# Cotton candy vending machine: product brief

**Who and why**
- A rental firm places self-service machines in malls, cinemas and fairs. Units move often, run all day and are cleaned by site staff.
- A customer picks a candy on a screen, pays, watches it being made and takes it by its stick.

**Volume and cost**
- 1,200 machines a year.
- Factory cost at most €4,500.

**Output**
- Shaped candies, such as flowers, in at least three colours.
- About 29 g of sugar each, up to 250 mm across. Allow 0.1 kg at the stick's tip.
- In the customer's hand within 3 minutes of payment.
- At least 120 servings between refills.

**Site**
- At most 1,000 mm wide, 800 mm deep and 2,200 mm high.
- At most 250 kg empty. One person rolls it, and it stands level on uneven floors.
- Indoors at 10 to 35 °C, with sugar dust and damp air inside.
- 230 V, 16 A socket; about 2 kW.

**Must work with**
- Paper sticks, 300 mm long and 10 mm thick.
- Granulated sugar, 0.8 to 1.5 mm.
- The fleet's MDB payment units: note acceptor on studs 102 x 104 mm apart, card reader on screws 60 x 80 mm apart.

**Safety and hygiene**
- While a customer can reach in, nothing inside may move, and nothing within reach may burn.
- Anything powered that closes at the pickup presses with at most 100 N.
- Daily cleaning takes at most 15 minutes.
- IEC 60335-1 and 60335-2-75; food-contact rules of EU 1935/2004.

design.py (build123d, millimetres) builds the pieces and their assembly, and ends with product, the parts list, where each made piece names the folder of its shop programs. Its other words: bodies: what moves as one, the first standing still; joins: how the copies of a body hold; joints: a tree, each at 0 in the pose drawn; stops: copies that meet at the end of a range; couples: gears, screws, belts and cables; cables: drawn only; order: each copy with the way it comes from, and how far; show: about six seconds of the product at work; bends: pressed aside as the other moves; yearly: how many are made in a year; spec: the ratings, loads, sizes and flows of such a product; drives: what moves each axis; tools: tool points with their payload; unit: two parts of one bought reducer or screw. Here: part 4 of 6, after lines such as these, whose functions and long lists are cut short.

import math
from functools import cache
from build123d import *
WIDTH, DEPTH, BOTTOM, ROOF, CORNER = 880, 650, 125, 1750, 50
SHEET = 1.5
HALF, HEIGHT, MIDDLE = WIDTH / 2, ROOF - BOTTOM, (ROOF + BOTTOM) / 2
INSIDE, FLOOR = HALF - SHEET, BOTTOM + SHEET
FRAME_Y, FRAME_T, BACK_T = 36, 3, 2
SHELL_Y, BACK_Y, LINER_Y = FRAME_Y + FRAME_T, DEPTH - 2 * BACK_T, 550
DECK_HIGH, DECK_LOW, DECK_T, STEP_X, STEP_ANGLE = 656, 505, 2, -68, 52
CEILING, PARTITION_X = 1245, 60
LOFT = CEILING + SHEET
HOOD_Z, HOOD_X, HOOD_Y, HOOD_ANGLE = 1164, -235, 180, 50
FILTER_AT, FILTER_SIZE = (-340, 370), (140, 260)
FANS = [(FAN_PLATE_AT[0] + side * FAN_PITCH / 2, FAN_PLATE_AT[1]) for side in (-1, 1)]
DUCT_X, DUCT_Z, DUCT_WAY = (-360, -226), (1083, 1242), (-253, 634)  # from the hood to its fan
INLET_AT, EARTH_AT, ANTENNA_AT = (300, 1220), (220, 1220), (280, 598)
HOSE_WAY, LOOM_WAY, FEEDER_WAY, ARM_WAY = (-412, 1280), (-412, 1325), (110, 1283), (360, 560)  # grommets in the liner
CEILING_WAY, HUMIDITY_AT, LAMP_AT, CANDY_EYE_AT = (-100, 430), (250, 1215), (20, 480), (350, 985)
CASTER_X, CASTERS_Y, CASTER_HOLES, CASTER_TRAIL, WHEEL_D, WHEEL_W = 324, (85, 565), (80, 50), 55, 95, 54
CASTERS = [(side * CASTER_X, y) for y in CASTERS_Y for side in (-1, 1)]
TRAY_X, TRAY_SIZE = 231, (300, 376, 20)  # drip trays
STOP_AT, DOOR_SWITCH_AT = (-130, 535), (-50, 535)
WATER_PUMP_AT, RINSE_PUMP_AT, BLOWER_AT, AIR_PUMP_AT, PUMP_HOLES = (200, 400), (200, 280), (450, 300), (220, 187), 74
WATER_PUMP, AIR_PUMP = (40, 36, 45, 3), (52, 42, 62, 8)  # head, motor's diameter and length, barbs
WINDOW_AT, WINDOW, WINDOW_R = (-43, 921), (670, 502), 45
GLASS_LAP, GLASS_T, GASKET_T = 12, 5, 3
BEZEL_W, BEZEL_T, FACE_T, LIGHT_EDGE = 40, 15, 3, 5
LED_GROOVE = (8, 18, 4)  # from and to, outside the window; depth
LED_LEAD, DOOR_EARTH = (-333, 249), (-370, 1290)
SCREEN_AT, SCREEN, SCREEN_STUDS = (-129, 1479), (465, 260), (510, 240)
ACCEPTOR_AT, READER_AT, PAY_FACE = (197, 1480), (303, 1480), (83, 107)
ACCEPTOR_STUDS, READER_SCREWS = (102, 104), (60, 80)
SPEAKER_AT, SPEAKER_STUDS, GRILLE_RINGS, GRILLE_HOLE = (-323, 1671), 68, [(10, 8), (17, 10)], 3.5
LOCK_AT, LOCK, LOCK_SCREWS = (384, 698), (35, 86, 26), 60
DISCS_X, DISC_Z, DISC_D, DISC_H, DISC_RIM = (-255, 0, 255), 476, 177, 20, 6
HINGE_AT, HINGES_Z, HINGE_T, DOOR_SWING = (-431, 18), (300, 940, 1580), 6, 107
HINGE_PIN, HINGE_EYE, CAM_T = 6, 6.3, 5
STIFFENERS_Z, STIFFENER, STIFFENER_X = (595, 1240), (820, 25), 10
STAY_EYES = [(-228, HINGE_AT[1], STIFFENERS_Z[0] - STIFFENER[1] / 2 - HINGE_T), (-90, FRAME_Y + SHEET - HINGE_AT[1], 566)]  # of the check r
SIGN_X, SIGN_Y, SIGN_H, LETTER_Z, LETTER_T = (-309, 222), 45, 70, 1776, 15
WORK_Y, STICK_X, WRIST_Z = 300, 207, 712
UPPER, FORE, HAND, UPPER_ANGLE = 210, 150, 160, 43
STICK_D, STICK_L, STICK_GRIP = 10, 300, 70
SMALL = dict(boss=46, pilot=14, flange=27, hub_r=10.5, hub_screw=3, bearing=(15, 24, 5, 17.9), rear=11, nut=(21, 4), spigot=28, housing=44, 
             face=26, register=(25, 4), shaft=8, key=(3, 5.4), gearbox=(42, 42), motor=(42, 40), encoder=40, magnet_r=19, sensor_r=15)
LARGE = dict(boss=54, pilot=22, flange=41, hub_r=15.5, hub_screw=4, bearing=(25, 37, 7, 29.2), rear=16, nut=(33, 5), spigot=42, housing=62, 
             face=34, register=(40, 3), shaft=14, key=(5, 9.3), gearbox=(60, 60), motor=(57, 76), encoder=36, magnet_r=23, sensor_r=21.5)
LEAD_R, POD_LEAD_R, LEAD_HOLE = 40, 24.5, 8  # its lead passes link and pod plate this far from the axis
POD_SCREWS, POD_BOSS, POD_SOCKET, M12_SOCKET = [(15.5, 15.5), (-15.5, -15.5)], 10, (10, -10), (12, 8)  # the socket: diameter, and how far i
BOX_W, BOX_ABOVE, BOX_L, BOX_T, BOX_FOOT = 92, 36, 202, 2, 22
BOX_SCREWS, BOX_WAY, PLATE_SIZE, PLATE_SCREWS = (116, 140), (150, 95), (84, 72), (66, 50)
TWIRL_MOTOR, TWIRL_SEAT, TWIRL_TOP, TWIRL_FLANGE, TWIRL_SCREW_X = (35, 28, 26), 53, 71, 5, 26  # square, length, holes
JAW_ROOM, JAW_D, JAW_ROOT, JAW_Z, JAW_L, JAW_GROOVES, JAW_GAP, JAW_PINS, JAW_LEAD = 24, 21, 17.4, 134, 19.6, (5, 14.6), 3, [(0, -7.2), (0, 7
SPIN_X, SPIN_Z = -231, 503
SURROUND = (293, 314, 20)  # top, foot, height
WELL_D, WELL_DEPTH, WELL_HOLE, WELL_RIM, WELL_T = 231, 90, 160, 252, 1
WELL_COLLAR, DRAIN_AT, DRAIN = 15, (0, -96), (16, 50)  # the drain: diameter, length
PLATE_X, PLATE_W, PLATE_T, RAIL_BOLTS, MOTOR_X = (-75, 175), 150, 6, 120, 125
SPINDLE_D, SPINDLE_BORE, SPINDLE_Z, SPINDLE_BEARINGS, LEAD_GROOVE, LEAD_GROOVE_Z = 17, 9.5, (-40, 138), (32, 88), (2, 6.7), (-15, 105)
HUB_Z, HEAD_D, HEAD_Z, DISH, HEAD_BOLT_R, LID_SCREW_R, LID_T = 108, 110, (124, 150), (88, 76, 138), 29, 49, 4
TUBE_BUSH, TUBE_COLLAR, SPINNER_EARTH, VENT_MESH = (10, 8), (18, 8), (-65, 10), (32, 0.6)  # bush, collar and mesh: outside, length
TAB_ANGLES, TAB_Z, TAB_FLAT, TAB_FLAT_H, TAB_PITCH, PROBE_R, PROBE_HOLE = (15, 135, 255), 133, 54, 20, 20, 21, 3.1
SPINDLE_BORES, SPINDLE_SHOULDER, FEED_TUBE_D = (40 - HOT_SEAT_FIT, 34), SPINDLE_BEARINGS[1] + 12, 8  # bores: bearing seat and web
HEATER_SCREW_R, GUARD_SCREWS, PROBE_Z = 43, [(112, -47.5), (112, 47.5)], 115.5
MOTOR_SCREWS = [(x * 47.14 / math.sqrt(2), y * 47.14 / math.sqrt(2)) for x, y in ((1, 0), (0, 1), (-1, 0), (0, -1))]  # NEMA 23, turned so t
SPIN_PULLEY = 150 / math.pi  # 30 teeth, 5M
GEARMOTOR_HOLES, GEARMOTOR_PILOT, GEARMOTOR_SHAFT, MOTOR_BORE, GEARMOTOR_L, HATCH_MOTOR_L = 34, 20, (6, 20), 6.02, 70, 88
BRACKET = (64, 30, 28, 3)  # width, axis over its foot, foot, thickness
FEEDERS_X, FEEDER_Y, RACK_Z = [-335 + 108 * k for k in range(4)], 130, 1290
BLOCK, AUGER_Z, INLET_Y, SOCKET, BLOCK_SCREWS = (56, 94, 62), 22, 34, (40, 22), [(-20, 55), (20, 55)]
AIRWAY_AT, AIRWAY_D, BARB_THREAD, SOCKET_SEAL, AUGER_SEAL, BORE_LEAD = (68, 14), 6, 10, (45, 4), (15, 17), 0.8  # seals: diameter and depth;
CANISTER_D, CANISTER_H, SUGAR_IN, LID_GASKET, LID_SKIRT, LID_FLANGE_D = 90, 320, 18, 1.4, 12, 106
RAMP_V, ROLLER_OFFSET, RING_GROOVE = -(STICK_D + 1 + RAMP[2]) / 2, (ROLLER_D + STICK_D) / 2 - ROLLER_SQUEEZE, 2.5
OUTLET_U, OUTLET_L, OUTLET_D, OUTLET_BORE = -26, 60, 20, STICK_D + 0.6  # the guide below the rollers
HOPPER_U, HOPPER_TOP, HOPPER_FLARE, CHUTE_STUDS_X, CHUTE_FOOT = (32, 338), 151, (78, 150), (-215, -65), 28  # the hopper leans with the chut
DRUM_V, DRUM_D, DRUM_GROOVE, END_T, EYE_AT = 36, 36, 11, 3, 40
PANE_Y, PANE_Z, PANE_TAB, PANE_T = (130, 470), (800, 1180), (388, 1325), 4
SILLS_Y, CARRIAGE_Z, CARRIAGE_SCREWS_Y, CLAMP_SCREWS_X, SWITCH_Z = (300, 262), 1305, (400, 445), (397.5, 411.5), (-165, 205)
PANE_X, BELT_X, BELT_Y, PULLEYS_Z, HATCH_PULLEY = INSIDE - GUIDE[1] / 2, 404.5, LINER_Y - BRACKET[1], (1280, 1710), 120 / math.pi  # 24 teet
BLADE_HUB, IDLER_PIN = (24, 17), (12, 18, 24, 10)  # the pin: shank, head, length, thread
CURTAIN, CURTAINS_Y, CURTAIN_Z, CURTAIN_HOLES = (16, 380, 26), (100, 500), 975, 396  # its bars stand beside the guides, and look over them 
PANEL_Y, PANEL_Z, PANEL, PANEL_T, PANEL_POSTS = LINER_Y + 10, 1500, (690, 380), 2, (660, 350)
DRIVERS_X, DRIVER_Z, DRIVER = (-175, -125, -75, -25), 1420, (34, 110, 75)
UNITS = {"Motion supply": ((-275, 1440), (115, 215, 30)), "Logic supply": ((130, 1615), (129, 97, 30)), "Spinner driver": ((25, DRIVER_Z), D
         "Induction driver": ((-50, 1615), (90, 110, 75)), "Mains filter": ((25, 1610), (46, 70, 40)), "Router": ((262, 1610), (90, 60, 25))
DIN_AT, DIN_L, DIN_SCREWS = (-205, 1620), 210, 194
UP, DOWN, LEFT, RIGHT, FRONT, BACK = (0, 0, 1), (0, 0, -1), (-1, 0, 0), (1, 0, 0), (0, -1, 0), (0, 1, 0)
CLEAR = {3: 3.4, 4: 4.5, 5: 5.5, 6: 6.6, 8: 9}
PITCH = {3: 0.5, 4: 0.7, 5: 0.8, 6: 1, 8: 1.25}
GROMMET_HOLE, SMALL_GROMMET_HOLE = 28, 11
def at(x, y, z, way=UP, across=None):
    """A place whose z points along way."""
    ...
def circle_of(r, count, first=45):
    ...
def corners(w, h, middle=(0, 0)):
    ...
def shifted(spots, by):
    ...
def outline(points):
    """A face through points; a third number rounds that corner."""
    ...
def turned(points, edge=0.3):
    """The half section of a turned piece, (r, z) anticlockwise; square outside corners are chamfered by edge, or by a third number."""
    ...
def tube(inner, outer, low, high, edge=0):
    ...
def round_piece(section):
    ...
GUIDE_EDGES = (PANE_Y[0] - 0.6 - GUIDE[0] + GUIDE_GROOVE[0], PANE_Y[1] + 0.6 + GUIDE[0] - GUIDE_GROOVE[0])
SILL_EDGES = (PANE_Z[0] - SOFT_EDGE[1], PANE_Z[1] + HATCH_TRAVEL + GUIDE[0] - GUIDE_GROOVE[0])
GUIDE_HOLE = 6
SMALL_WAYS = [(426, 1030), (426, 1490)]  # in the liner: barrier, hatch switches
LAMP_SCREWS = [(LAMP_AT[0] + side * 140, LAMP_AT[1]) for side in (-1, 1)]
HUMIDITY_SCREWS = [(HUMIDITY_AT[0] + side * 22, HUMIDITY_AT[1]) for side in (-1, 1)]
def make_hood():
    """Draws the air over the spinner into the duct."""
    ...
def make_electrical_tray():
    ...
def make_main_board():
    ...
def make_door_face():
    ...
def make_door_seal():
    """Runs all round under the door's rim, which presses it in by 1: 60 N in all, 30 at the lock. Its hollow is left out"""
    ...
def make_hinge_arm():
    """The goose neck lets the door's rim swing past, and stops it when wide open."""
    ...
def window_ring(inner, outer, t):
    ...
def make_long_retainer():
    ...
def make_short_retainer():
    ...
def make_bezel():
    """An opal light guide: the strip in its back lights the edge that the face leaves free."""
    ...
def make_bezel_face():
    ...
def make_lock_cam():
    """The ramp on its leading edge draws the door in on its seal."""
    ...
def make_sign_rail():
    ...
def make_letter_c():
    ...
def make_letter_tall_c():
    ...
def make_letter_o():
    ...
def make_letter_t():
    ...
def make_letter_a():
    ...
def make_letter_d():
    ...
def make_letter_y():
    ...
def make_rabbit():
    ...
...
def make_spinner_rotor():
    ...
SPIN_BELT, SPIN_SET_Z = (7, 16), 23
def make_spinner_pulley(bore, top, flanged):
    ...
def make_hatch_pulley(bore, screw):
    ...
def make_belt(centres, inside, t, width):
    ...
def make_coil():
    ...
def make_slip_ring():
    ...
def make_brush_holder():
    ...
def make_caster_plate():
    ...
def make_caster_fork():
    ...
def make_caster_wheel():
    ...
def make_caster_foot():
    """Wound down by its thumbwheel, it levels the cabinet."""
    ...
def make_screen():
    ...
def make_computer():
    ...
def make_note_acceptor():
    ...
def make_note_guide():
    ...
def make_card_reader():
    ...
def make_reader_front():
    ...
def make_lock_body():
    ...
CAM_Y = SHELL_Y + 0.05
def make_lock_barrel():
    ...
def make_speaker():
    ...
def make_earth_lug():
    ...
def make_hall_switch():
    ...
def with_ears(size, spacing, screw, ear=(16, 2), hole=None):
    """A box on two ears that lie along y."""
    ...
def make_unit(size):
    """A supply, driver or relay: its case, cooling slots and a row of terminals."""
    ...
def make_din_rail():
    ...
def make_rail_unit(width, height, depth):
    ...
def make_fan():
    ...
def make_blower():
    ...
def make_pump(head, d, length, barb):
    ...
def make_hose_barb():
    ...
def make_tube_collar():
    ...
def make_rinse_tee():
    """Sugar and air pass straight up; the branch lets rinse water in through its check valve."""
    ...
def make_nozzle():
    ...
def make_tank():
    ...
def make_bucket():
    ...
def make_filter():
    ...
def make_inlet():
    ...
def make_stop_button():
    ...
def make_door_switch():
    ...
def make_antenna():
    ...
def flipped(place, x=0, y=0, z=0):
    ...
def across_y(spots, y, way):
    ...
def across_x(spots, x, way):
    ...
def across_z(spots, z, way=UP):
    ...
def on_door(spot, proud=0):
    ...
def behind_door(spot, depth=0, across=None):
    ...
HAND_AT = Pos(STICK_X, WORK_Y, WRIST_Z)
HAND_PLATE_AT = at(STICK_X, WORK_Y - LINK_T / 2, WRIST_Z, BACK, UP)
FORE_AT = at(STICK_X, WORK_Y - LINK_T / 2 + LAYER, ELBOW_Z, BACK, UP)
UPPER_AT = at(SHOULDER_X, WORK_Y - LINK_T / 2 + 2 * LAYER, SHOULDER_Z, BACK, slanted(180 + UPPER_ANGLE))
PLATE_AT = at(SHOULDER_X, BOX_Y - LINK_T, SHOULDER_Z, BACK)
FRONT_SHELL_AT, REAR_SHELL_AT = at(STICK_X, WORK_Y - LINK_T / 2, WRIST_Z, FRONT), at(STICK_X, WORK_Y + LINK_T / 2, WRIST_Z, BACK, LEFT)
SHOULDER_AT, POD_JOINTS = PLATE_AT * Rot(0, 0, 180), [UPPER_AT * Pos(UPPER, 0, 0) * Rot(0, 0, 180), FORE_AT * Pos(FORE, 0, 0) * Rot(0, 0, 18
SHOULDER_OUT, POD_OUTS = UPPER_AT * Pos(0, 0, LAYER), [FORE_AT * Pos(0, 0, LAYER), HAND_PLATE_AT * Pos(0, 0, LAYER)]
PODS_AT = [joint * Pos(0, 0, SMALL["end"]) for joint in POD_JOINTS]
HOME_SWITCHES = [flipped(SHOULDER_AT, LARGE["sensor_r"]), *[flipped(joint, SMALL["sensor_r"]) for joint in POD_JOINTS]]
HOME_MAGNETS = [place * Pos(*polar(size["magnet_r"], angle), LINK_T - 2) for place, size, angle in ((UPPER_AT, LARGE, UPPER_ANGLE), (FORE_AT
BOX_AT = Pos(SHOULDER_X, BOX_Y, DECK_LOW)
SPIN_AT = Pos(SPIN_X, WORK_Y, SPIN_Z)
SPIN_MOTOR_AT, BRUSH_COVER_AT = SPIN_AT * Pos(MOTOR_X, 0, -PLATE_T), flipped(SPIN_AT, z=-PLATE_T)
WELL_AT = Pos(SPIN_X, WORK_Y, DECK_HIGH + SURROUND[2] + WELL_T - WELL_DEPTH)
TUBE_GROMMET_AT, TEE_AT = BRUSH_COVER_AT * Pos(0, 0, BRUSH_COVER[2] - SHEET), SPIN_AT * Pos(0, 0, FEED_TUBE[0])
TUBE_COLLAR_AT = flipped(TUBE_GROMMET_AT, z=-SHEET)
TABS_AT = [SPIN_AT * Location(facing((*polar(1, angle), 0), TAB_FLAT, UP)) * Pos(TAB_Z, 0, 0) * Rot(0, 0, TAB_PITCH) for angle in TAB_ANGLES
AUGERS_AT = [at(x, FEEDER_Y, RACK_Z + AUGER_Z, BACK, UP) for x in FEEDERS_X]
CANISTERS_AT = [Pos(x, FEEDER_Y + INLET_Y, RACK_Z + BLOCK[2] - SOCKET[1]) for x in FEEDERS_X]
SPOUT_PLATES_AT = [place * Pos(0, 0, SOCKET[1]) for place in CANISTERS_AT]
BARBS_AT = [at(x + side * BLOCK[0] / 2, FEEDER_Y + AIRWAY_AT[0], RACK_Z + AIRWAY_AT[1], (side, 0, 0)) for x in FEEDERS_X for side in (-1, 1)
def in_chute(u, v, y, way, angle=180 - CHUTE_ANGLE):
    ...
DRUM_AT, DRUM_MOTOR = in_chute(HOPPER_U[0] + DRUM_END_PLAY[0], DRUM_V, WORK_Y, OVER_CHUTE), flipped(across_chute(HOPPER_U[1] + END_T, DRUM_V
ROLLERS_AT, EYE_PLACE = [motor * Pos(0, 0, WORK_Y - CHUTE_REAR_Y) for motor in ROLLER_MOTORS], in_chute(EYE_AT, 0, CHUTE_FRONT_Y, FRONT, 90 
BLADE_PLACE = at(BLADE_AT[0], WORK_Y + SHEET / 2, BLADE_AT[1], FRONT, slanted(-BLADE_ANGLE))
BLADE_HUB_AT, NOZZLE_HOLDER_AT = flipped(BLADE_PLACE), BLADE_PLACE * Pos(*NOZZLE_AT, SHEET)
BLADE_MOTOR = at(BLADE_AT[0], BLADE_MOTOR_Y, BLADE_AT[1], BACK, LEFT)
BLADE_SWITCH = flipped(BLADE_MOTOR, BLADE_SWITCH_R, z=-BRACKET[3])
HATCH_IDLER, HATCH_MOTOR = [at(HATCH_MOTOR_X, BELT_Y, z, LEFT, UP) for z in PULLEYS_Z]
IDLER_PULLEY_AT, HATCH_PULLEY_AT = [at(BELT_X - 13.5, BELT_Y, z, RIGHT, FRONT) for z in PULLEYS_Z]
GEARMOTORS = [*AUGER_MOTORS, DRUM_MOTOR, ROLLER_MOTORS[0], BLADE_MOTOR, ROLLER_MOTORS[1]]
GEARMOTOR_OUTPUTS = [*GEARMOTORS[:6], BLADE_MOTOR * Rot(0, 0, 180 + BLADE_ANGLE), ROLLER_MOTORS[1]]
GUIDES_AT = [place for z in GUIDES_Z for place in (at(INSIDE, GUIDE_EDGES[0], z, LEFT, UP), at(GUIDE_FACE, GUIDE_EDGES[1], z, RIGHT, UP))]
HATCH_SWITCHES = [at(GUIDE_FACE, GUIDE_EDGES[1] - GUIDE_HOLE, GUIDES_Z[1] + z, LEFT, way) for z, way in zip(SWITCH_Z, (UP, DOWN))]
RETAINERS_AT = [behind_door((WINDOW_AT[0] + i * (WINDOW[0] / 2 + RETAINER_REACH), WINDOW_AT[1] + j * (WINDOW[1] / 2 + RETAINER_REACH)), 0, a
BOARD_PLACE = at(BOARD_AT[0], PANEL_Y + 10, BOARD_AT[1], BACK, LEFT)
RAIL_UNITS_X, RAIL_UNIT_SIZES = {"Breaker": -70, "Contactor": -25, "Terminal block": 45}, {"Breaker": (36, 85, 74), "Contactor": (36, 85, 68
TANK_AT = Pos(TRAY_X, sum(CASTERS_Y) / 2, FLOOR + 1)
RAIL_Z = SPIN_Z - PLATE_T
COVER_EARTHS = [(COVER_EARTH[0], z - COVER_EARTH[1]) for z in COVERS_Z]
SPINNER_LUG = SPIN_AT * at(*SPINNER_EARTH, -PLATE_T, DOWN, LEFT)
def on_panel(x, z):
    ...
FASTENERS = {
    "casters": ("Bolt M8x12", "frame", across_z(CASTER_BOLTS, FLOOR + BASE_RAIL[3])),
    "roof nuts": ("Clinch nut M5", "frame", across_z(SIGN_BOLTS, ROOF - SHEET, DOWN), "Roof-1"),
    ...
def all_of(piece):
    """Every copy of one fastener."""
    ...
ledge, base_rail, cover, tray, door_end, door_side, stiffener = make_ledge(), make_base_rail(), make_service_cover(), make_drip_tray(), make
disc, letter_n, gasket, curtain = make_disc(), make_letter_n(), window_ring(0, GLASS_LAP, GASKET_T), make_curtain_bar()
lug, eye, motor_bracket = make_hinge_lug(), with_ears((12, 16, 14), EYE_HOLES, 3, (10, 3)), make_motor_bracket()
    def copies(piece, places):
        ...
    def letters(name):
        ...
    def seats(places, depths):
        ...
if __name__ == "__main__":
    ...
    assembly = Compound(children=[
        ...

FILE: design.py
        Pos(0, 0, HOOD_Z) * make_hood(),  # Hood-1
        *copies(tray, [Pos(side * TRAY_X, sum(CASTERS_Y) / 2, FLOOR) for side in (-1, 1)]),  # Drip tray
        *copies(make_caster_plate(), across_z(CASTERS, 0)),  # Caster plate
        *copies(make_caster_fork(), across_z(CASTERS, 0)),  # Caster fork
        *copies(make_caster_wheel(), [at(x, y - CASTER_TRAIL, WHEEL_D / 2, RIGHT) for x, y in CASTERS]),  # Caster wheel
        *copies(make_caster_foot(), across_z(shifted(CASTERS, (0, 32)), 0)),  # Caster foot
        *copies(make_hinge_arm(), [Pos(*HINGE_AT, z) for z in HINGES_Z]),  # Hinge arm
        at(0, FRAME_Y, MIDDLE, FRONT) * make_door_seal(),  # Door seal-1
        Location() * make_door_face(),  # Door face-1
        Pos(0, SHEET, BOTTOM) * door_end,  # Door end-1
        Pos(0, SHEET, ROOF) * Rot(0, 180, 0) * door_end,  # Door end-2
        *copies(door_side, [Pos(x, SHEET, MIDDLE) for x in (-HALF, INSIDE)]),  # Door side
        *copies(stiffener, [Pos(STIFFENER_X, SHEET + STIFFENER[1] / 2, z) for z in STIFFENERS_Z]),  # Door stiffener
        *copies(lug, [*[Pos(*HINGE_AT, z + 1.6) for z in HINGES_Z], Pos(STAY_EYES[0]), Pos(STAY_EYES[1]) * Rot(0, 0, 180)]),  # Hinge lug
        behind_door(WINDOW_AT) * gasket,  # Window gasket-1
        behind_door(WINDOW_AT, GASKET_T) * make_block(WINDOW[0] + 2 * GLASS_LAP, WINDOW[1] + 2 * GLASS_LAP, GLASS_T, WINDOW_R + GLASS_LAP),  # Window glass-1
        *copies(make_long_retainer(), RETAINERS_AT[:2]),  # Long retainer
        *copies(make_short_retainer(), RETAINERS_AT[2:]),  # Short retainer
        on_door(WINDOW_AT) * make_bezel(),  # Bezel-1
        on_door(WINDOW_AT, BEZEL_T) * make_bezel_face(),  # Bezel face-1
        on_door(WINDOW_AT, LED_GROOVE[2] - 2) * window_ring(LED_GROOVE[0] + 1, LED_GROOVE[1] - 1, 2),  # Bezel light-1
        on_door((DISCS_X[0], DISC_Z)) * disc,  # Left disc-1
        on_door((DISCS_X[1], DISC_Z)) * disc,  # Middle disc-1
        on_door((DISCS_X[2], DISC_Z)) * disc,  # Right disc-1
        *copies(round_piece(outline([(0, 0), (45, 0), (45, 4), (0, 4)])), [on_door((x, DISC_Z)) for x in DISCS_X]),  # Disc light
        on_door(SCREEN_AT) * make_screen(),  # Screen case-1
        on_door(SCREEN_AT, -SHEET) * make_block(SCREEN[0] - 1, SCREEN[1] - 1, SHEET, 1),  # Touch glass-1
        behind_door(SCREEN_AT, 32) * make_computer(),  # Display computer-1
        on_door(ACCEPTOR_AT) * make_note_acceptor(),  # Note acceptor-1
        on_door(ACCEPTOR_AT, 34) * Pos(0, 8, 0) * make_block(63, 13, 2),  # Acceptor lamp-1
        on_door(ACCEPTOR_AT, 14) * Pos(0, -15, 0) * Rot(-math.degrees(math.atan2(28, 33)), 0, 0) * make_note_guide(),  # Note guide-1
        on_door(READER_AT) * make_card_reader(),  # Card reader-1
        on_door(READER_AT, 37) * make_reader_front(),  # Reader front-1
        on_door(READER_AT, 37) * Pos(0, 9, 0) * make_block(50, 62, 1),  # Reader display-1
        behind_door(SPEAKER_AT) * make_speaker(),  # Speaker-1
        on_door(LOCK_AT) * make_lock_body(),  # Lock body-1
        on_door(LOCK_AT) * make_lock_barrel(),  # Lock barrel-1
        at(LOCK_AT[0], CAM_Y, LOCK_AT[1], BACK) * make_lock_cam(),  # Lock cam-1
        Pos(0, SIGN_Y, ROOF) * make_sign_rail(),  # Sign rail-1
        *copies(make_letter_c(), letters("C")),  # Letter C
        *copies(make_letter_o(), letters("o")),  # Letter o
        *copies(make_letter_t(), letters("t")),  # Letter t
        letters("n")[0] * letter_n,  # Pink letter n-1
        *copies(make_letter_tall_c(), letters("tall C")),  # Letter tall C
        *copies(make_letter_a(), letters("a")),  # Letter a
        letters("n")[1] * letter_n,  # Yellow letter n-1
        *copies(make_letter_d(), letters("d")),  # Letter d
        *copies(make_letter_y(), letters("y")),  # Letter y
        *copies(make_rabbit(), letters("rabbit")),  # Rabbit
        BOX_AT * make_box_side(),  # Box side-1
        BOX_AT * make_box_top(),  # Box top-1
        PLATE_AT * make_shoulder_plate(),  # Shoulder plate-1
        SHOULDER_AT * make_shoulder_housing(),  # Shoulder housing-1
        SHOULDER_OUT * make_shoulder_shaft(),  # Shoulder shaft-1
        *copies(make_outer_ring("6805"), seats([SHOULDER_AT], (1, LARGE["rear"]))),  # Bearing 6805 outer
        *copies(make_inner_ring("6805"), seats([SHOULDER_OUT], (1, LARGE["rear"]))),  # Bearing 6805 inner
        SHOULDER_OUT * Pos(0, 0, LARGE["rear"] + LARGE["bearing"][2]) * make_ring_nut(LARGE),  # Shoulder ring nut-1
        SHOULDER_AT * make_gearbox(LARGE),  # Shoulder gearbox-1
        SHOULDER_OUT * make_gearbox_output(LARGE),  # Shoulder output-1
        SHOULDER_AT * make_stator(LARGE),  # Shoulder stator-1
        SHOULDER_AT * make_rotor(LARGE),  # Shoulder rotor-1
        SHOULDER_AT * make_encoder(LARGE),  # Shoulder encoder-1
        UPPER_AT * make_upper_link(),  # Upper link-1
        FORE_AT * make_forearm(),  # Forearm-1
        *copies(make_joint_housing(), POD_JOINTS),  # Joint housing
        *copies(make_joint_shaft(), POD_OUTS),  # Joint shaft
        *copies(make_outer_ring("6802"), seats(POD_JOINTS, (1, SMALL["rear"]))),  # Bearing 6802 outer
        *copies(make_inner_ring("6802"), seats(POD_OUTS, (1, SMALL["rear"]))),  # Bearing 6802 inner
        *copies(make_ring_nut(SMALL), seats(POD_OUTS, [SMALL["rear"] + SMALL["bearing"][2]])),  # Joint ring nut
        *copies(make_gearbox(SMALL), POD_JOINTS),  # Joint gearbox
        *copies(make_gearbox_output(SMALL), POD_OUTS),  # Joint output
        *copies(make_stator(SMALL), POD_JOINTS),  # Joint stator
        *copies(make_rotor(SMALL), POD_JOINTS),  # Joint rotor
        *copies(make_encoder(SMALL), POD_JOINTS),  # Joint encoder
        *copies(make_pod_plate(), PODS_AT),  # Pod plate
        *copies(make_pod(), PODS_AT),  # Pod
        *copies(make_grommet(SMALL_GROMMET_HOLE, 7.5, 1.8), [*across_y(SMALL_WAYS, LINER_Y, BACK), at(*DUCT_WAY, DUCT_Z[1] + SHEET, DOWN), TUBE_GROMMET_AT]),  # Small grommet
        *copies(make_lead_bush(), [joint * Pos(LEAD_R, 0, 0) for joint in POD_JOINTS]),  # Lead bush
        *copies(make_lead_sleeve(), [pod * Pos(POD_LEAD_R, 0, 0) for pod in PODS_AT]),  # Lead sleeve
        *copies(make_joint_cap(), [flipped(UPPER_AT), flipped(FORE_AT)]),  # Joint cap
        *copies(make_hall_switch(), [*HOME_SWITCHES, HATCH_SWITCHES[1], BLADE_SWITCH]),  # Hall switch
        HATCH_SWITCHES[0] * make_hall_switch(),  # Guard switch-1
        *copies(standard("Magnet 4x2"), [*HOME_MAGNETS, at(PANE_X - PANE_T / 2 - 9, GUIDE_EDGES[1] - GUIDE_HOLE, CARRIAGE_Z, LEFT), flipped(BLADE_HUB_AT * BLADE_MAGNET)]),  # Magnet
        HAND_PLATE_AT * make_hand_plate(),  # Hand plate-1
        FRONT_SHELL_AT * make_front_shell(),  # Front shell-1
        REAR_SHELL_AT * make_rear_shell(),  # Rear shell-1
        HAND_AT * make_twirl_housing(),  # Twirl housing-1
        HAND_AT * make_twirl_stator(),  # Twirl stator-1
        HAND_AT * make_twirl_rotor(),  # Twirl rotor-1
        *copies(make_outer_ring("688"), seats([HAND_AT], TWIRL_BEARINGS)),  # Bearing 688 outer
        *copies(make_inner_ring("688"), seats([HAND_AT], TWIRL_BEARINGS)),  # Bearing 688 inner
        HAND_AT * make_chuck(),  # Chuck-1
        *copies(make_jaw(), [HAND_AT * Pos(0, 0, JAW_Z) * Rot(0, 0, turn) for turn in (0, 180)]),  # Jaw
        *copies(standard("O-ring 16.8x2.4"), seats([HAND_AT * Pos(0, 0, JAW_Z)], JAW_GROOVES)),  # Jaw ring
        HAND_AT * Pos(0, 0, HAND - 6) * make_chuck_funnel(),  # Chuck funnel-1
        HAND_AT * Pos(0, 0, HAND - STICK_GRIP) * round_piece(turned([(0, 0), (STICK_D / 2, 0), (STICK_D / 2, STICK_L), (0, STICK_L)])),  # Stick-1
        at(SPIN_X, WORK_Y, DECK_HIGH + SURROUND[2], DOWN) * make_surround(),  # Surround-1
        WELL_AT * make_well(),  # Well-1
        WELL_AT * make_well_collar(),  # Well collar-1
        WELL_AT * Pos(*DRAIN_AT, -WELL_T) * make_well_drain(),  # Well drain-1
        *copies(make_spinner_rail(), [Pos(0, WORK_Y + side * RAIL_BOLTS / 2, RAIL_Z) for side in (-1, 1)]),  # Spinner rail
        SPIN_AT * make_spinner_plate(),  # Spinner plate-1
        SPIN_AT * make_spindle_sleeve(),  # Spindle sleeve-1
        SPIN_AT * make_spindle_housing(),  # Spindle housing-1
        *copies(make_outer_ring("6203"), seats([SPIN_AT], SPINDLE_BEARINGS)),  # Bearing 6203 outer
        *copies(make_inner_ring("6203"), seats([SPIN_AT], SPINDLE_BEARINGS)),  # Bearing 6203 inner
        SPIN_AT * make_spindle(),  # Spindle-1
        *copies(round_piece(tube(FEED_TUBE_D + 0.15, TUBE_BUSH[0], 0, TUBE_BUSH[1], 0.3)), seats([SPIN_AT], (SPINDLE_Z[1] - TUBE_BUSH[1], SPINDLE_Z[0]))),  # Tube bush
        SPIN_AT * make_head_hub(),  # Head hub-1
        SPIN_AT * make_head(),  # Head-1
        SPIN_AT * Pos(0, 0, HEAD_Z[1]) * make_head_lid(),  # Head lid-1
        *copies(make_fan_tab(), TABS_AT),  # Fan tab
        SPIN_AT * Pos(PROBE_R, 0, PROBE_Z) * standard("Probe 3x18"),  # Head probe-1
        SPIN_AT * Pos(0, 0, HEAD_Z[1]) * round_piece(tube(CLEAR[4], VENT_MESH[0], -VENT_MESH[1], 0)),  # Vent mesh-1
        SPIN_AT * Pos(0, 0, HEAD_Z[0]) * make_heat_ring(),  # Heat ring-1
        SPIN_AT * make_coil(),  # Induction coil-1
        SPIN_AT * make_spinner_pulley(SPINDLE_D, SPINDLE_BEARINGS[0], True),  # Spindle pulley-1
        SPIN_AT * Pos(MOTOR_X, 0, 0) * make_spinner_pulley(8.02, 27.5, False),  # Motor pulley-1
        SPIN_AT * Pos(0, 0, SPIN_BELT[0]) * make_belt(MOTOR_X, SPIN_PULLEY - 1.14, 2, SPIN_BELT[1] - SPIN_BELT[0]),  # Spinner belt-1
        SPIN_MOTOR_AT * make_spinner_stator(),  # Spinner stator-1
        SPIN_MOTOR_AT * make_spinner_rotor(),  # Spinner rotor-1
        SPIN_AT * make_belt_guard(),  # Belt guard-1
        SPIN_AT * make_slip_ring(),  # Slip ring-1
        SPIN_AT * make_brush_holder(),  # Brush holder-1
        BRUSH_COVER_AT * make_brush_cover(),  # Brush cover-1
        SPIN_AT * make_feed_tube(),  # Feed tube-1
        TUBE_COLLAR_AT * make_tube_collar(),  # Tube collar-1
        TEE_AT * make_rinse_tee(),  # Rinse tee-1
        Pos(0, 0, LOFT) * make_sugar_rack(),  # Sugar rack-1
        *copies(make_hose_barb(), BARBS_AT),  # Hose barb
        *copies(make_auger_block(), [Pos(x, FEEDER_Y, RACK_Z) for x in FEEDERS_X]),  # Auger block
        *copies(make_auger(), AUGERS_AT),  # Auger
        *copies(make_spout_plate(), SPOUT_PLATES_AT),  # Spout plate
        *copies(standard("O-ring 17x2"), seats(AUGERS_AT, AUGER_SEAL[:1])),  # Auger seal
        *copies(standard("O-ring 40x3"), seats(CANISTERS_AT, [SOCKET[1] - SOCKET_SEAL[1] + 1.5])),  # Spout seal
        *copies(round_piece(tube(CANISTER_D - 7, CANISTER_D + 1, 0, LID_GASKET)), seats(CANISTERS_AT, [CANISTER_H])),  # Lid gasket
        *copies(make_canister(), CANISTERS_AT),  # Canister
        *copies(make_canister_lid(), seats(CANISTERS_AT, [CANISTER_H + LID_GASKET])),  # Canister lid
        *copies(make_gearmotor(GEARMOTOR_L), GEARMOTORS),  # Gearmotor
        *copies(make_gearmotor_output(), GEARMOTOR_OUTPUTS),  # Gearmotor output
        HATCH_MOTOR * make_gearmotor(HATCH_MOTOR_L),  # Hatch motor-1
        HATCH_MOTOR * Rot(0, 0, 180) * make_gearmotor_output(),  # Hatch motor output-1
        Pos(0, WORK_Y, 0) * make_chute_front(),  # Chute front-1
        Pos(0, WORK_Y, 0) * make_chute_rear(),  # Chute rear-1
        across_chute(HOPPER_U[0], DRUM_V, WORK_Y) * make_hopper_end(),  # Hopper end-1
        across_chute(HOPPER_U[1] + END_T, DRUM_V, WORK_Y) * make_hopper_motor_end(),  # Hopper motor end-1
        in_chute(0, RAMP_V, WORK_Y, BACK) * make_stick_ramp(),  # Stick ramp-1
        DRUM_AT * make_stick_drum(),  # Stick drum-1
        *copies(make_feed_roller(), ROLLERS_AT),  # Feed roller
        *copies(make_roller_tyre(), ROLLERS_AT),  # Roller tyre
        across_chute(OUTLET_U, 0, WORK_Y) * make_stick_guide(),  # Stick guide-1
        EYE_PLACE * eye,  # Photo sensor-1
        at(CANDY_EYE_AT[0], LINER_Y + SHEET, CANDY_EYE_AT[1], BACK) * eye,  # Photo sensor-2
        at(INSIDE, CURTAINS_Y[0], CURTAIN_Z, LEFT) * curtain,  # Curtain emitter-1
        at(INSIDE, CURTAINS_Y[1], CURTAIN_Z, LEFT, FRONT) * curtain,  # Curtain receiver-1
        *copies(motor_bracket, [BLADE_MOTOR, HATCH_MOTOR]),  # Motor bracket
        BLADE_PLACE * make_blade(),  # Blade-1
        BLADE_HUB_AT * make_blade_hub(),  # Blade hub-1
        NOZZLE_HOLDER_AT * make_nozzle_holder(),  # Nozzle holder-1
        NOZZLE_HOLDER_AT * at(0, 0, 9, RIGHT, DOWN) * make_nozzle(),  # Mist nozzle-1
        Pos(PANE_X, 0, 0) * make_hatch_pane(),  # Hatch pane-1
        Pos(PANE_X, 0, PANE_Z[0]) * make_hatch_edge(),  # Hatch edge-1
        *copies(make_hatch_guide(), GUIDES_AT),  # Hatch guide
        *copies(make_hatch_sill(), across_x(zip(SILLS_Y, SILL_EDGES), INSIDE, LEFT)),  # Hatch sill
        Pos(0, 0, CARRIAGE_Z) * make_hatch_carriage(),  # Hatch carriage-1
        at(BELT_X, BELT_FRONT + 1.5, CARRIAGE_Z, BACK) * make_belt_clamp(),  # Belt clamp-1
        HATCH_IDLER * make_idler_bracket(),  # Idler bracket-1
        flipped(HATCH_IDLER, z=-BRACKET[3]) * make_idler_pin(),  # Idler pin-1
        HATCH_PULLEY_AT * make_hatch_pulley(MOTOR_BORE, True),  # Hatch pulley-1
        IDLER_PULLEY_AT * make_hatch_pulley(IDLER_PIN[0] + 0.02, False),  # Idler pulley-1
        at(BELT_X - 5, BELT_Y, PULLEYS_Z[0], RIGHT, UP) * make_belt(PULLEYS_Z[1] - PULLEYS_Z[0], HATCH_PULLEY - 0.8, 1.5, 10),  # Hatch belt-1
        Pos(0, PANEL_Y, PANEL_Z) * make_electrical_tray(),  # Electrical tray-1
        BOARD_PLACE * make_main_board(),  # Main board-1
        *copies(make_unit(DRIVER), [on_panel(x, DRIVER_Z) for x in DRIVERS_X]),  # Stepper driver
        on_panel(*UNITS["Motion supply"][0]) * make_unit(UNITS["Motion supply"][1]),  # Motion supply-1
        on_panel(*UNITS["Logic supply"][0]) * make_unit(UNITS["Logic supply"][1]),  # Logic supply-1
        on_panel(*UNITS["Spinner driver"][0]) * make_unit(UNITS["Spinner driver"][1]),  # Spinner driver-1
        on_panel(*UNITS["Induction driver"][0]) * make_unit(UNITS["Induction driver"][1]),  # Induction driver-1
        on_panel(*UNITS["Mains filter"][0]) * make_unit(UNITS["Mains filter"][1]),  # Mains filter-1
        on_panel(*UNITS["Router"][0]) * make_unit(UNITS["Router"][1]),  # Router-1
        on_panel(*DIN_AT) * make_din_rail(),  # DIN rail-1
        on_panel(DIN_AT[0] + RAIL_UNITS_X["Breaker"], DIN_AT[1]) * make_rail_unit(*RAIL_UNIT_SIZES["Breaker"]),  # Breaker-1
        on_panel(DIN_AT[0] + RAIL_UNITS_X["Contactor"], DIN_AT[1]) * make_rail_unit(*RAIL_UNIT_SIZES["Contactor"]),  # Contactor-1
        on_panel(DIN_AT[0] + RAIL_UNITS_X["Terminal block"], DIN_AT[1]) * make_rail_unit(*RAIL_UNIT_SIZES["Terminal block"]),  # Terminal block-1
        *copies(make_fan(), across_y(FANS, BACK_Y + BACK_T, FRONT)),  # Exhaust fan
        at(*FILTER_AT, HOOD_Z, DOWN) * make_filter(),  # Exhaust filter-1
        at(*LAMP_AT, CEILING, DOWN, BACK) * with_ears((36, 264, 12), LAMP_SCREWS[1][0] - LAMP_SCREWS[0][0], 4),  # Chamber lamp-1
        at(HUMIDITY_AT[0], LINER_Y + SHEET, HUMIDITY_AT[1], BACK, UP) * with_ears((24, 32, 14), HUMIDITY_SCREWS[1][0] - HUMIDITY_SCREWS[0][0], 3, (12, 5), 3),  # Humidity sensor-1
        at(INLET_AT[0], BACK_Y + BACK_T, INLET_AT[1], BACK) * make_inlet(),  # Mains inlet-1
        at(STOP_AT[0], FRAME_Y, STOP_AT[1], FRONT) * make_stop_button(),  # Stop button-1
        at(STOP_AT[0], SHELL_Y, STOP_AT[1], BACK) * make_panel_nut(22, 27),  # Panel nut M22-1
        at(DOOR_SWITCH_AT[0], FRAME_Y, DOOR_SWITCH_AT[1], FRONT) * make_door_switch(),  # Door switch-1
        Pos(*ANTENNA_AT, ROOF) * make_antenna(),  # Antenna-1
        *copies(make_panel_nut(12, 17), [at(DOOR_SWITCH_AT[0], SHELL_Y, DOOR_SWITCH_AT[1], BACK), at(*ANTENNA_AT, ROOF - SHEET, DOWN)]),  # Panel nut M12
        *copies(make_grommet(GROMMET_HOLE, 22, 3), [*across_y([HOSE_WAY, LOOM_WAY, FEEDER_WAY, ARM_WAY], LINER_Y, BACK), Pos(*CEILING_WAY, CEILING), BOX_AT * at(-BOX_W / 2, *BOX_WAY, RIGHT)]),  # Grommet
        *copies(make_earth_lug(), [at(EARTH_AT[0], BACK_Y, EARTH_AT[1], FRONT), behind_door(DOOR_EARTH, 0, LEFT), *across_y(COVER_EARTHS, DEPTH - BACK_T, FRONT), SPINNER_LUG]),  # Earth lug
        *copies(make_pump(*WATER_PUMP), across_x([WATER_PUMP_AT, RINSE_PUMP_AT], PARTITION_X + SHEET, RIGHT)),  # Water pump
        Pos(*AIR_PUMP_AT, LOFT) * make_pump(*AIR_PUMP),  # Air pump-1

        at(PARTITION_X, *BLOWER_AT, LEFT) * make_blower(),  # Floss blower-1
        TANK_AT * make_tank(),  # Water tank-1
        Pos(-TRAY_X, WORK_Y, FLOOR + 1) * make_bucket(),  # Waste bucket-1
        *all_of("Bolt M5x20"),  # Bolt M5x20
        *all_of("Bolt M6x16"),  # Bolt M6x16
        *all_of("Bolt M8x12"),  # Bolt M8x12
        *all_of("Button screw M3x6"),  # Button screw M3x6
        *all_of("Button screw M3x8"),  # Button screw M3x8
        *all_of("Button screw M3x10"),  # Button screw M3x10
        *all_of("Button screw M3x16"),  # Button screw M3x16
        *all_of("Button screw M4x6"),  # Button screw M4x6
        *all_of("Button screw M4x8"),  # Button screw M4x8
        *all_of("Button screw M4x10"),  # Button screw M4x10
        *all_of("Button screw M4x12"),  # Button screw M4x12
        *all_of("Button screw M4x35"),  # Button screw M4x35
        *all_of("Button screw M5x8"),  # Button screw M5x8
        *all_of("Button screw M5x16"),  # Button screw M5x16
        *all_of("Cap screw M3x6"),  # Cap screw M3x6
        *all_of("Cap screw M3x8"),  # Cap screw M3x8
        *all_of("Cap screw M3x10"),  # Cap screw M3x10
        *all_of("Cap screw M3x12"),  # Cap screw M3x12
        *all_of("Cap screw M3x20"),  # Cap screw M3x20
        *all_of("Cap screw M3x30"),  # Cap screw M3x30
        *all_of("Cap screw M4x8"),  # Cap screw M4x8
        *all_of("Cap screw M4x10"),  # Cap screw M4x10
        *all_of("Cap screw M4x12"),  # Cap screw M4x12
        *all_of("Cap screw M4x18"),  # Cap screw M4x18
        *all_of("Cap screw M4x20"),  # Cap screw M4x20
        *all_of("Cap screw M5x40"),  # Cap screw M5x40
        *all_of("Cap screw M6x10"),  # Cap screw M6x10
        *all_of("Cap screw M6x30"),  # Cap screw M6x30
        *all_of("Clinch nut M3"),  # Clinch nut M3
        *all_of("Clinch nut M4"),  # Clinch nut M4
        *all_of("Clinch nut M5"),  # Clinch nut M5
        *all_of("Clinch nut M6"),  # Clinch nut M6
        *all_of("Dowel 6x16"),  # Dowel 6x16
        *all_of("Grooved pin 2x22"),  # Grooved pin 2x22
        *all_of("Grooved pin 3x8"),  # Grooved pin 3x8
        *all_of("Grooved pin 6x20"),  # Grooved pin 6x20
        *all_of("Insert M4x4"),  # Insert M4x4
        *all_of("Nut M3"),  # Nut M3
        *all_of("Nut M4"),  # Nut M4
        *all_of("Nut M6"),  # Nut M6
        *all_of("Nylon washer M6"),  # Nylon washer M6
        *all_of("Set screw M3x6"),  # Set screw M3x6
        *all_of("Set screw M3x8"),  # Set screw M3x8
        *all_of("Set screw M3x12"),  # Set screw M3x12
        *all_of("Set screw M4x8"),  # Set screw M4x8
        *all_of("Spring washer M4"),  # Spring washer M4
        *all_of("Standoff M3x10"),  # Standoff M3x10
        *all_of("Standoff M4x10"),  # Standoff M4x10
        *all_of("Stud M3x8"),  # Stud M3x8
        *all_of("Stud M3x10"),  # Stud M3x10
        *all_of("Stud M4x10"),  # Stud M4x10
        *all_of("Tapping screw 3.5x13"),  # Tapping screw 3.5x13
        *all_of("Washer M5"),  # Washer M5
    ])


def each(piece, *numbers):
    """Names of copies: all up to one number, or just the numbers given as a range or list."""
    return [f"{piece}-{k}" for n in numbers for k in (range(1, n + 1) if isinstance(n, int) else n)]


def named(use):
    """The copies of one line of FASTENERS."""
    uses, piece = list(FASTENERS), FASTENERS[use][0]
    before = sum(len(FASTENERS[u][2]) for u in uses[: uses.index(use)] if FASTENERS[u][0] == piece)
    return each(piece, range(before + 1, before + len(FASTENERS[use][2]) + 1))


def put(copies, way=None, travel=60):
    return {"put": [copies] if isinstance(copies, str) else copies, **({"from": list(way), "travel": travel} if way else {})}


def led(copies, *moves):
    """Brought in by several straight moves, given from its place outward."""
    return {**put(copies), "path": [list(move) for move in moves]}


def way_of(place, way=UP):
    return [round(v, 4) for v in (place * Pos(way)).position - place.position]


def fit(*uses, then=()):
    """Steps that drive the fasteners of these uses along their axes; then: the rest of their way, from there outward."""
    steps = []
    for use in uses:
        piece, _, places, *_ = FASTENERS[use]
        length, ways = float((piece.split("x") + ["8"])[1]), {}
        for name, place in zip(named(use), places):
            ways.setdefault(tuple(way_of(place, DOWN if piece.startswith(("Stud", "Standoff")) else UP)), []).append(name)
        steps += [led(names, [v * (length + 4) for v in way], *then) if then else put(names, way, length + 4) for way, names in ways.items()]
    return steps


def group(name, *steps):
    return {"group": name, "steps": [step for item in steps for step in (item if isinstance(item, list) else [item])]}


def bearing(size, k):
    return [f"Bearing {size} outer-{k}", f"Bearing {size} inner-{k}"]


def drive_parts(kind, k):
    return [f"{kind} {part}-{k}" for part in ("gearbox", "output", "stator", "rotor", "encoder")]


def gearmotor_parts(k):
    return [f"Gearmotor-{k}", f"Gearmotor output-{k}"]


ARM_JOINTS = {"shoulder": ("Shoulder", 1, "6805", 1), "elbow": ("Joint", 1, "6802", 1), "wrist": ("Joint", 2, "6802", 3)}  # pieces, copy, bearing, first bearing copy


def cartridge(name):
    """Housing, bearings, shaft and drive of one arm joint are built on the bench. The shaft is pressed in while a tube anvil reaches the front bearing's inner ring through the open rear;
    the rear bearing follows under a flat sleeve on both its rings, with the shaft's flange and the housing's shoulder on a stepped nest."""
    kind, k, size, first = ARM_JOINTS[name]
    return group(f"{name} cartridge", put(f"{kind} housing-{k}"), put(bearing(size, first), FRONT, 15), put(f"{kind} shaft-{k}", FRONT, 40), put(bearing(size, first + 1), BACK, 25), put(f"{kind} ring nut-{k}", BACK, 20),
                 [put(f"Pod plate-{k}", BACK, 10), put(f"Lead sleeve-{k}", FRONT, 30)] * (kind == "Joint"), put(drive_parts(kind, k), BACK, 40), fit(f"{name} dowel"))


def joint_copies(name):
    """The fixed and the turning copies of one arm joint."""
    kind, k, size, first = ARM_JOINTS[name]
    fixed = [f"{kind} {part}-{k}" for part in ("housing", "gearbox", "stator", "encoder")] + each(f"Bearing {size} outer", [first, first + 1]) + [f"Hall switch-{list(ARM_JOINTS).index(name) + 1}"]
    pod = [f"Pod-{k}", f"Pod plate-{k}", f"Lead bush-{k}", f"Lead sleeve-{k}"] * (kind == "Joint")
    return fixed + pod, [f"{kind} {part}-{k}" for part in ("shaft", "ring nut", "output")] + each(f"Bearing {size} inner", [first, first + 1]) + [f"Magnet-{list(ARM_JOINTS).index(name) + 1}"]


def hinge(name, on, moves, place, axis=None, **more):
    return {"name": name, "type": "hinge", "on": on, "moves": moves, "at": [round(v, 3) for v in place.position], "axis": list(axis or way_of(place)), **more}


def joined(how, host, *others):
    return [[other, host, how] for other in others]


PINK, BLUE, YELLOW, LILAC, LEMON = "#ec9cd1 paint", "#3b8aa3 anodised aluminium", "#c6c94a plastic", "#f1b4f9 plastic", "#f5f734 plastic"
DC01, S235, INOX, TURNED_INOX, ALU, POM = "steel DC01", "mild steel S235", "stainless steel 304", "stainless steel 303", "aluminium 6061-T6", "acetal (POM)"
MADE = {
    (DC01, PINK): "Floor pan, Roof, Left wall, Right wall, Front frame, Back panel, Service cover, Fan plate, Duct, Duct lid, Partition, Deck, Liner, Ceiling, Hood, Surround, Door face, Door end, Door side, Long retainer, Short retainer, Sign rail, Box side, Box top",
    (S235, PINK): "Base rail, Ledge, Hinge arm, Hinge lug, Door stiffener, Ceiling rib",
    (INOX, "stainless steel"): "Drip tray, Lock cam, Well, Well collar, Well drain, Spinner rail, Fan tab, Belt guard, Brush cover, Feed tube, Sugar rack, Chute front, Chute rear, Hopper end, Hopper motor end, Motor bracket, Idler bracket, "
                               "Blade, Nozzle holder, Belt clamp, Spindle, Stick guide, Spout plate",
    ("stainless steel 430", "stainless steel"): "Heat ring",
    (TURNED_INOX, "stainless steel"): "Joint shaft, Shoulder shaft, Head hub, Idler pin",
    (ALU, BLUE): "Upper link, Forearm, Shoulder plate, Hand plate, Joint housing, Shoulder housing, Twirl housing, Chuck, Chuck funnel",
    (ALU, "aluminium"): "Spinner plate, Spindle sleeve, Spindle housing, Head, Head lid, Blade hub, Hatch carriage",
    ("aluminium 5052-H32", "aluminium"): "Pod plate",
    ("galvanised steel DX51D", "zinc steel"): "Electrical tray",
    (POM, "white plastic"): "Jaw, Auger block, Auger, Stick ramp, Stick drum, Hatch guide, Hatch sill",
    ("ABS", YELLOW): "Pod, Joint cap, Front shell, Rear shell",
    ("PP", "white plastic"): "Canister, Canister lid",
    ("PC", "clear"): "Hatch pane",
    ("acrylic", "opal white plastic"): "Bezel",
    ("acrylic", "#ec9cd1 plastic"): "Bezel face, Rabbit",
    ("acrylic", LILAC): "Letter C, Letter o, Letter t",
    ("acrylic", LEMON): "Letter tall C, Letter a, Letter d, Letter y",
    ("FR4", "green plastic"): "Main board",
}
STANDARDS = {"Cap screw": "ISO4762", "Button screw": "ISO7380", "Bolt": "ISO4017", "Set screw": "ISO4026", "Tapping screw": "TAPPING", "Nut": "ISO4032", "Clinch nut": "CLINCH", "Stud": "STUD", "Standoff": "STANDOFF",
             "Dowel": "ISO2338", "Insert": "INSERT", "Washer": "ISO7089", "Nylon washer": "NYLON", "Spring washer": "DIN137"}
# Stainless A2-70: the head's screws lie in the melt and the rinse water, and the coil's in its field, which would heat carbon steel.
STAINLESS_SCREWS = {FASTENERS[use][0] for use in ("head", "lid", "tabs", "vent mesh", "coil")}


def thread(d, start, end, male=False, pitch=None):
    return {"male": male, "d": d, "pitch": pitch or PITCH[d], "from": list(start), "to": list(end)}


def tappings(d, spots, z0, z1):
    return [thread(d, (x, y, z0), (x, y, z1)) for x, y in spots]


def bought(name, finish, grams, material="steel", threads=None, **more):
    return {"bought": name, "finish": finish, "material": material, "grams": grams, **({"threads": threads} if threads else {}), **more}


def fastener(piece):
    """Studs in the cabinet's sheets take its coat, with their threads masked."""
    kind, size = piece.rsplit(" ", 1)
    if kind == "Grooved pin":
        return bought(f"grooved pin ISO 8745 {size}", "stainless steel", round(standard(piece).volume * 0.0079, 1), TURNED_INOX)
    if piece in STAINLESS_SCREWS:
        return {"bought": f"{STANDARDS[kind]} {size}", "finish": "stainless steel", "material": INOX}
    return {"bought": f"{STANDARDS[kind]} {size}", **({"finish": PINK} if piece in ("Stud M3x8", "Stud M4x10") else {})}


def geared_stepper(kind, size, name, grams):
    face, _, _, rear = drive_depths(size)
    threads = {"gearbox": tappings(size["bolt"], circle_of(size["bolt_r"], 4), face, face + 8), "encoder": tappings(3, POD_SCREWS, rear, rear - 7)}
    return {f"{kind} {part}": bought(name, finish, g, threads=threads.get(part)) for part, finish, g in zip(("gearbox", "output", "stator", "rotor", "encoder"), ("aluminium", "steel", "black paint", "steel", "black plastic"), grams)}


def ring_nut(size):
    d = size["bearing"][0]
    return bought(f"slotted ring nut M{d}x1 with locking patch", "steel", d - 10, threads=[thread(d, (0, 0, 0), (0, 0, size["nut"][1]), pitch=1)])


CASTER, SCREEN_UNIT, ACCEPTOR, READER, LOCK_UNIT = "levelling caster, wheel 95, 250 kg", "open-frame touch monitor 21.5 inch 12 V 20 W", "note acceptor with stacker, MDB, 12 V 10 W", "card reader, MDB, 12 V 6 W", "vending lock, quarter turn, with detents"
GEARMOTOR, TWIRL = "DC gear motor 32 mm with square flange, 24 V 12 W, 60 rpm, 1 N m, with Hall encoder", "closed-loop stepper motor 35 mm, 24 V 1 A, 0.2 N m, with magnetic encoder"
SPINNER_MOTOR, SLIP_RING = "brushless motor 57 mm, 24 V 150 W, 5000 rpm, with Hall sensors", "slip ring, 2 brass tracks, bore 17, with carbon brushes"
HATCH_GEARMOTOR, ROLLER = f"{GEARMOTOR} and spring brake 24 V 3.6 W", "feed roller 36 x 10, food-grade silicone 60 Shore A bonded on an aluminium hub, D bore 6"
PIECES = {
    **{name: {"folder": name.lower().replace(" ", "_"), "material": material, "finish": finish} for (material, finish), names in MADE.items() for name in names.split(", ")},
    **{f"{side} disc": {"folder": "disc", "material": "PC", "finish": f"{colour} plastic"} for side, colour in (("Left", "#ee7fb8"), ("Middle", "#f0e870"), ("Right", "#8cc63c"))},
    **{f"{colour} letter n": {"folder": "letter_n", "material": "acrylic", "finish": finish} for colour, finish in (("Pink", LILAC), ("Yellow", LEMON))},
    **{piece: fastener(piece) for piece, *_ in FASTENERS.values()},
    **{f"Bearing {size} {ring}": {"bought": f"BEARING {size}"} for size in ("688", "6802", "6805") for ring in ("inner", "outer")},
    **{f"Bearing 6203 {ring}": bought("high-temperature ball bearing 6203, C4, FKM seals, PFPE grease, to 200 C", "steel", grams) for ring, grams in (("inner", 25), ("outer", 40))},
    **geared_stepper("Shoulder", LARGE, "closed-loop stepper 57 mm, 24 V 4 A, 2 N m, with planetary gearbox 10:1, spring brake and 1000-line encoder", (520, 300, 800, 280, 350)),
    **geared_stepper("Joint", SMALL, "closed-loop stepper 42 mm, 24 V 1.7 A, 0.4 N m, with planetary gearbox 20:1, spring brake 0.4 N m and 1000-line encoder", (170, 100, 210, 70, 170)),
    "Shoulder ring nut": ring_nut(LARGE),
    "Joint ring nut": ring_nut(SMALL),
    "Twirl stator": bought(TWIRL, "black paint", 130, threads=tappings(3, corners(TWIRL_MOTOR[2], TWIRL_MOTOR[2]), TWIRL_SEAT, TWIRL_SEAT - 7)),
    "Twirl rotor": bought(TWIRL, "steel", 40),
    "Gearmotor": bought(GEARMOTOR, "steel", 190),
    "Gearmotor output": bought(GEARMOTOR, "steel", 50),
    "Hatch motor": bought(HATCH_GEARMOTOR, "steel", 250),
    "Hatch motor output": bought(HATCH_GEARMOTOR, "steel", 50),
    "Spinner stator": bought(SPINNER_MOTOR, "black paint", 850, threads=tappings(4, MOTOR_SCREWS, 0, -8)),
    "Spinner rotor": bought(SPINNER_MOTOR, "steel", 300),
    "Spindle pulley": bought("timing pulley 30 teeth 5M, bore 17", "aluminium", 70, "aluminium", [thread(4, (-16, 0, SPIN_SET_Z), (-8.5, 0, SPIN_SET_Z))]),
    "Motor pulley": bought("timing pulley 30 teeth 5M, without flanges, bore 8", "aluminium", 80, "aluminium", [thread(4, (-16, 0, SPIN_SET_Z), (-4, 0, SPIN_SET_Z))]),
    "Spinner belt": bought("timing belt 400-5M-9", "black rubber", 15, "rubber"),
    "Hatch pulley": bought("timing pulley 24 teeth T5, bore 6", "aluminium", 48, "aluminium", [thread(3, (11, 0, 3.5), (3, 0, 3.5))]),
    "Idler pulley": bought("idler pulley 24 teeth T5, bushed, bore 12", "aluminium", 46, "aluminium"),
    "Hatch belt": bought("timing belt 10 T5/980", "black rubber", 22, "rubber"),
    "Induction coil": bought("induction heating coil 1200 W, potted with its ferrites, with thermostat and thermal fuse", "#8d8a80 paint", 260, "copper"),
    "Tube bush": bought("plain bush 8 x 10 x 8, stainless, PTFE-lined, to 280 C", "stainless steel", 2, INOX),
    "Head probe": bought("temperature probe Pt1000, 3 x 18, to 400 C", "stainless steel", 1),  # a resistance, 3.7 ohms a kelvin: it has no cold junction, and an ohm at the brushes is 0.3 K
    "Vent mesh": bought("filter disc 32, stainless mesh 0.4, with rim and eyelet", "stainless steel", 1.5, INOX),
    "Tube collar": bought("set collar 8 x 18 x 8", "stainless steel", 12, TURNED_INOX, [thread(3, (0, -TUBE_COLLAR[0] / 2, TUBE_COLLAR[1] / 2), (0, -FEED_TUBE_D / 2, TUBE_COLLAR[1] / 2))]),
    "Rinse tee": bought("compression tee for 8 mm tube, with hose tail and a check valve in its 4 mm branch", "stainless steel", 25, INOX),
    "Slip ring": bought(SLIP_RING, "brass", 60, "brass", [thread(3, (-15, 0, -14), (-8.5, 0, -14))]),
    "Brush holder": bought(SLIP_RING, "black plastic", 18, "bakelite"),
    "Jaw ring": bought("O-ring 15 x 2.5, silicone 50 Shore A, food grade", "white rubber", 0.3, "silicone"),  # drawn stretched
    "Feed roller": bought(ROLLER, "aluminium", 7, "aluminium"),
    "Roller tyre": bought(ROLLER, "white rubber", 8, "silicone"),
    "Auger seal": {"bought": "ORING 17x2"},  # squeezed by 20 %
    "Spout seal": {"bought": "ORING 40x3"},  # squeezed by 22 %
    "Lid gasket": bought("silicone foam ring 83 x 91 x 2, food grade", "white rubber", 1, "foam"),  # squeezed by 30 %
    "Magnet": {"bought": "MAGNET 4x2"},
    "Stick": bought("paper stick 300 x 10", "white paint", 12, "card", prop=True),
    "Hall switch": bought("Hall switch, flat, NPN, 24 V", "black plastic", 2, "PBT"),
    "Photo sensor": bought("diffuse photoelectric sensor, range adjustable to 300 mm, NPN, 24 V", "black plastic", 10, "PBT"),
    "Guard switch": bought("safety reed switch, flat, 2 contacts, 24 V 0.5 A", "#c0281e plastic", 3, "PBT"),
    **{f"Curtain {end}": bought(f"safety light curtain {end}, 370 high, 14 mm resolution, NPN, 24 V 2 W", "black plastic", 160, "aluminium") for end in ("emitter", "receiver")},
    "Hatch edge": bought("EPDM edge trim with hollow bulb and adhesive tape, for 4 mm sheet, food grade", "white rubber", 25, "rubber EPDM"),
    "Humidity sensor": bought("humidity sensor, 0-3 V out, 24 V", "white plastic", 12, "ABS", tappings(3, [(0, x - HUMIDITY_AT[0]) for x, _ in HUMIDITY_SCREWS], 0, 5)),
    "Caster plate": bought(CASTER, "zinc steel", 600, threads=tappings(8, corners(*CASTER_HOLES), BOTTOM, BOTTOM - 8)),
    "Caster fork": bought(CASTER, "#dcdde0 paint", 1300, "aluminium"),
    "Caster wheel": bought(CASTER, "#363435 plastic", 430, "PA6"),
    "Caster foot": bought(CASTER, "#7a4a5c plastic", 250),
    "Door seal": bought("self-adhesive hollow EPDM sponge D profile 6 x 7, 4.9 m", "black rubber", 60, "foam"),
    "Window gasket": bought("self-adhesive EPDM foam glazing tape 12 x 4.5", "black rubber", 25, "foam"),  # squeezed by 33 %
    "Window glass": bought("tempered glass 694 x 526 x 5", "clear", 4520, "glass"),
    "Bezel light": bought("self-adhesive LED strip 12 V 10 W", "white plastic", 45, "silicone"),
    "Disc light": bought("self-adhesive LED module 12 V 2 W", "white plastic", 20, "PC"),
    "Screen case": bought(SCREEN_UNIT, "black paint", 4600, threads=tappings(4, corners(100, 100), -SHEET - 32, -SHEET - 24)),
    "Touch glass": bought(SCREEN_UNIT, "#4a8683 plastic", 450, "glass"),
    "Display computer": bought("Android display computer 12 V 12 W, with MDB port", "aluminium", 450, "aluminium"),
    "Note acceptor": bought(ACCEPTOR, "#333435 plastic", 1300, "PC"),
    "Acceptor lamp": bought(ACCEPTOR, "white plastic", 2, "PC"),
    "Note guide": bought(ACCEPTOR, "#b9b033 plastic", 1, "PC"),
    "Card reader": bought(READER, "#b5c95a plastic", 280, "PC", tappings(4, corners(*READER_SCREWS), 0, 9)),
    "Reader front": bought(READER, "white plastic", 8, "glass"),
    "Reader display": bought(READER, "#3fa9de plastic", 8, "glass"),
    "Speaker": bought("loudspeaker 50 mm, 8 ohm 3 W", "black plastic", 70),
    "Lock body": bought(LOCK_UNIT, "#77787c paint", 300, "zinc", tappings(5, [(0, -LOCK_SCREWS / 2), (0, LOCK_SCREWS / 2)], 0, 11)),
    "Lock barrel": bought(LOCK_UNIT, "chrome", 100, "brass", tappings(5, [(0, 0)], 0.2 - CAM_Y - CAM_T, 11.2 - CAM_Y - CAM_T)),
    "Hose barb": bought("hose barb M10x1 for 8 mm, with thread sealant", "stainless steel", 14, INOX, [thread(10, (0, 0, 0), (0, 0, -BARB_THREAD), True, 1)]),
    "Mist nozzle": bought("mist nozzle 0.2 mm with side inlet", "#55565a paint", 12, INOX, tappings(4, [(0, 0)], -9.5, -1)),
    "Stepper driver": bought("closed-loop stepper driver, 24 V, 5.6 A peak, with brake output", "black paint", 280, "aluminium"),
    "Spinner driver": bought("brushless driver, 24 V, 10 A, which brakes the motor by a resistor when its supply fails", "#27496d paint", 280, "aluminium"),
    "Motion supply": bought("power supply 230 V to 24 V 350 W", "aluminium", 760, "aluminium"),
    "Logic supply": bought("power supply 230 V to 12 V 100 W", "aluminium", 340, "aluminium"),
    "Induction driver": bought("induction heating driver 230 V 1200 W, with fan and isolated 5 V enable input", "black paint", 620, "aluminium"),
    "Mains filter": bought("mains filter 230 V 16 A", "zinc steel", 220),
    "Router": bought("4G router with satellite positioning, 12 V 4 W", "#3a3f46 paint", 180, "aluminium"),
    "DIN rail": bought("DIN rail 35 x 7.5", "zinc steel", 70),
    "Breaker": bought("residual-current breaker with overcurrent trip and main switch, 230 V 16 A 30 mA, rail clip", "#e6e6e1 plastic", 210, "PA6"),
    "Contactor": bought("contactor 4-pole 230 V 25 A, coil 24 V, rail clip", "#d4d4d0 plastic", 200, "PA6"),
    "Terminal block": bought("terminal blocks 2.5 mm2, 15 ways, rail clip", "#8a8f94 plastic", 130, "PA6"),
    "Exhaust fan": bought("fan 120 x 25, 24 V 4 W", "black plastic", 170, "PBT"),
    "Exhaust filter": bought("washable mesh filter 164 x 304", "#4b4d50 paint", 150, "aluminium"),
    "Chamber lamp": bought("sealed LED bar 24 V 6 W", "white plastic", 110, "aluminium"),
    "Mains inlet": bought("mains inlet IEC C20, 230 V 16 A", "black plastic", 25, "PA6"),
    "Stop button": bought("emergency stop button 22 mm, 2 break contacts", "#c0281e plastic", 50, "PA6", [thread(22, (0, 0, 0), (0, 0, -14), True, 1.5)]),
    "Door switch": bought("plunger door switch M12, 24 V 3 A, 6 mm overtravel, with pull-out service position", "black plastic", 18, "PA6", [thread(12, (0, 0, 0), (0, 0, -12), True, 1)]),
    "Antenna": bought("4G and satellite puck antenna, M12 stud", "black plastic", 60, "ABS", [thread(12, (0, 0, 0), (0, 0, -12), True, 1)]),
    "Panel nut M22": bought("panel nut M22x1.5", "black plastic", 2, "PA6", [thread(22, (0, 0, 0), (0, 0, 4), pitch=1.5)]),
    "Panel nut M12": bought("panel nut M12x1", "zinc steel", 4, threads=[thread(12, (0, 0, 0), (0, 0, 4), pitch=1)]),
    "Earth lug": bought("ring terminal M4", "brass", 2, "brass"),
    "Grommet": bought("snap-in cable grommet 28", "black rubber", 3, "rubber EPDM"),
    "Small grommet": bought("snap-in cable grommet 11", "black rubber", 1, "rubber EPDM"),
    "Lead bush": bought("snap-in cable bush 8 x 8", "black rubber", 0.3, "silicone"),
    "Lead sleeve": bought("snap-in cable sleeve 3 x 2", "black rubber", 0.1, "silicone"),
    "Water pump": bought("diaphragm water pump 24 V 10 W", "black plastic", 260, "PP"),
    "Air pump": bought("diaphragm air pump 24 V 24 W, 30 l/min, with inlet filter and relief valve 0.06 bar", "black plastic", 480, "PP"),
    "Floss blower": bought("radial blower 97 x 33 with hose spigot, 24 V 12 W", "black plastic", 190, "PBT"),
    "Water tank": bought("water canister 10 l with float switch", "white plastic", 600, "HDPE"),
    "Waste bucket": bought("bucket 8 l", "grey plastic", 350, "HDPE"),
}
for name, size in (("Shoulder shaft", LARGE), ("Joint shaft", SMALL)):
    PIECES[name]["threads"] = [thread(size["bearing"][0], *[(0, 0, z) for z in shaft_thread(size)], True, 1)]

DISCS = ["Left disc-1", "Middle disc-1", "Right disc-1"]
SIGN = ["Letter C-1", *each("Letter o", 2), *each("Letter t", 2), "Pink letter n-1", "Letter tall C-1", "Letter a-1", "Yellow letter n-1", "Letter d-1", "Letter y-1", "Rabbit-1"]
ACCEPTOR_PARTS, READER_PARTS, SCREEN_PARTS = ["Note acceptor-1", "Acceptor lamp-1", "Note guide-1"], ["Card reader-1", "Reader front-1", "Reader display-1"], ["Screen case-1", "Touch glass-1"]
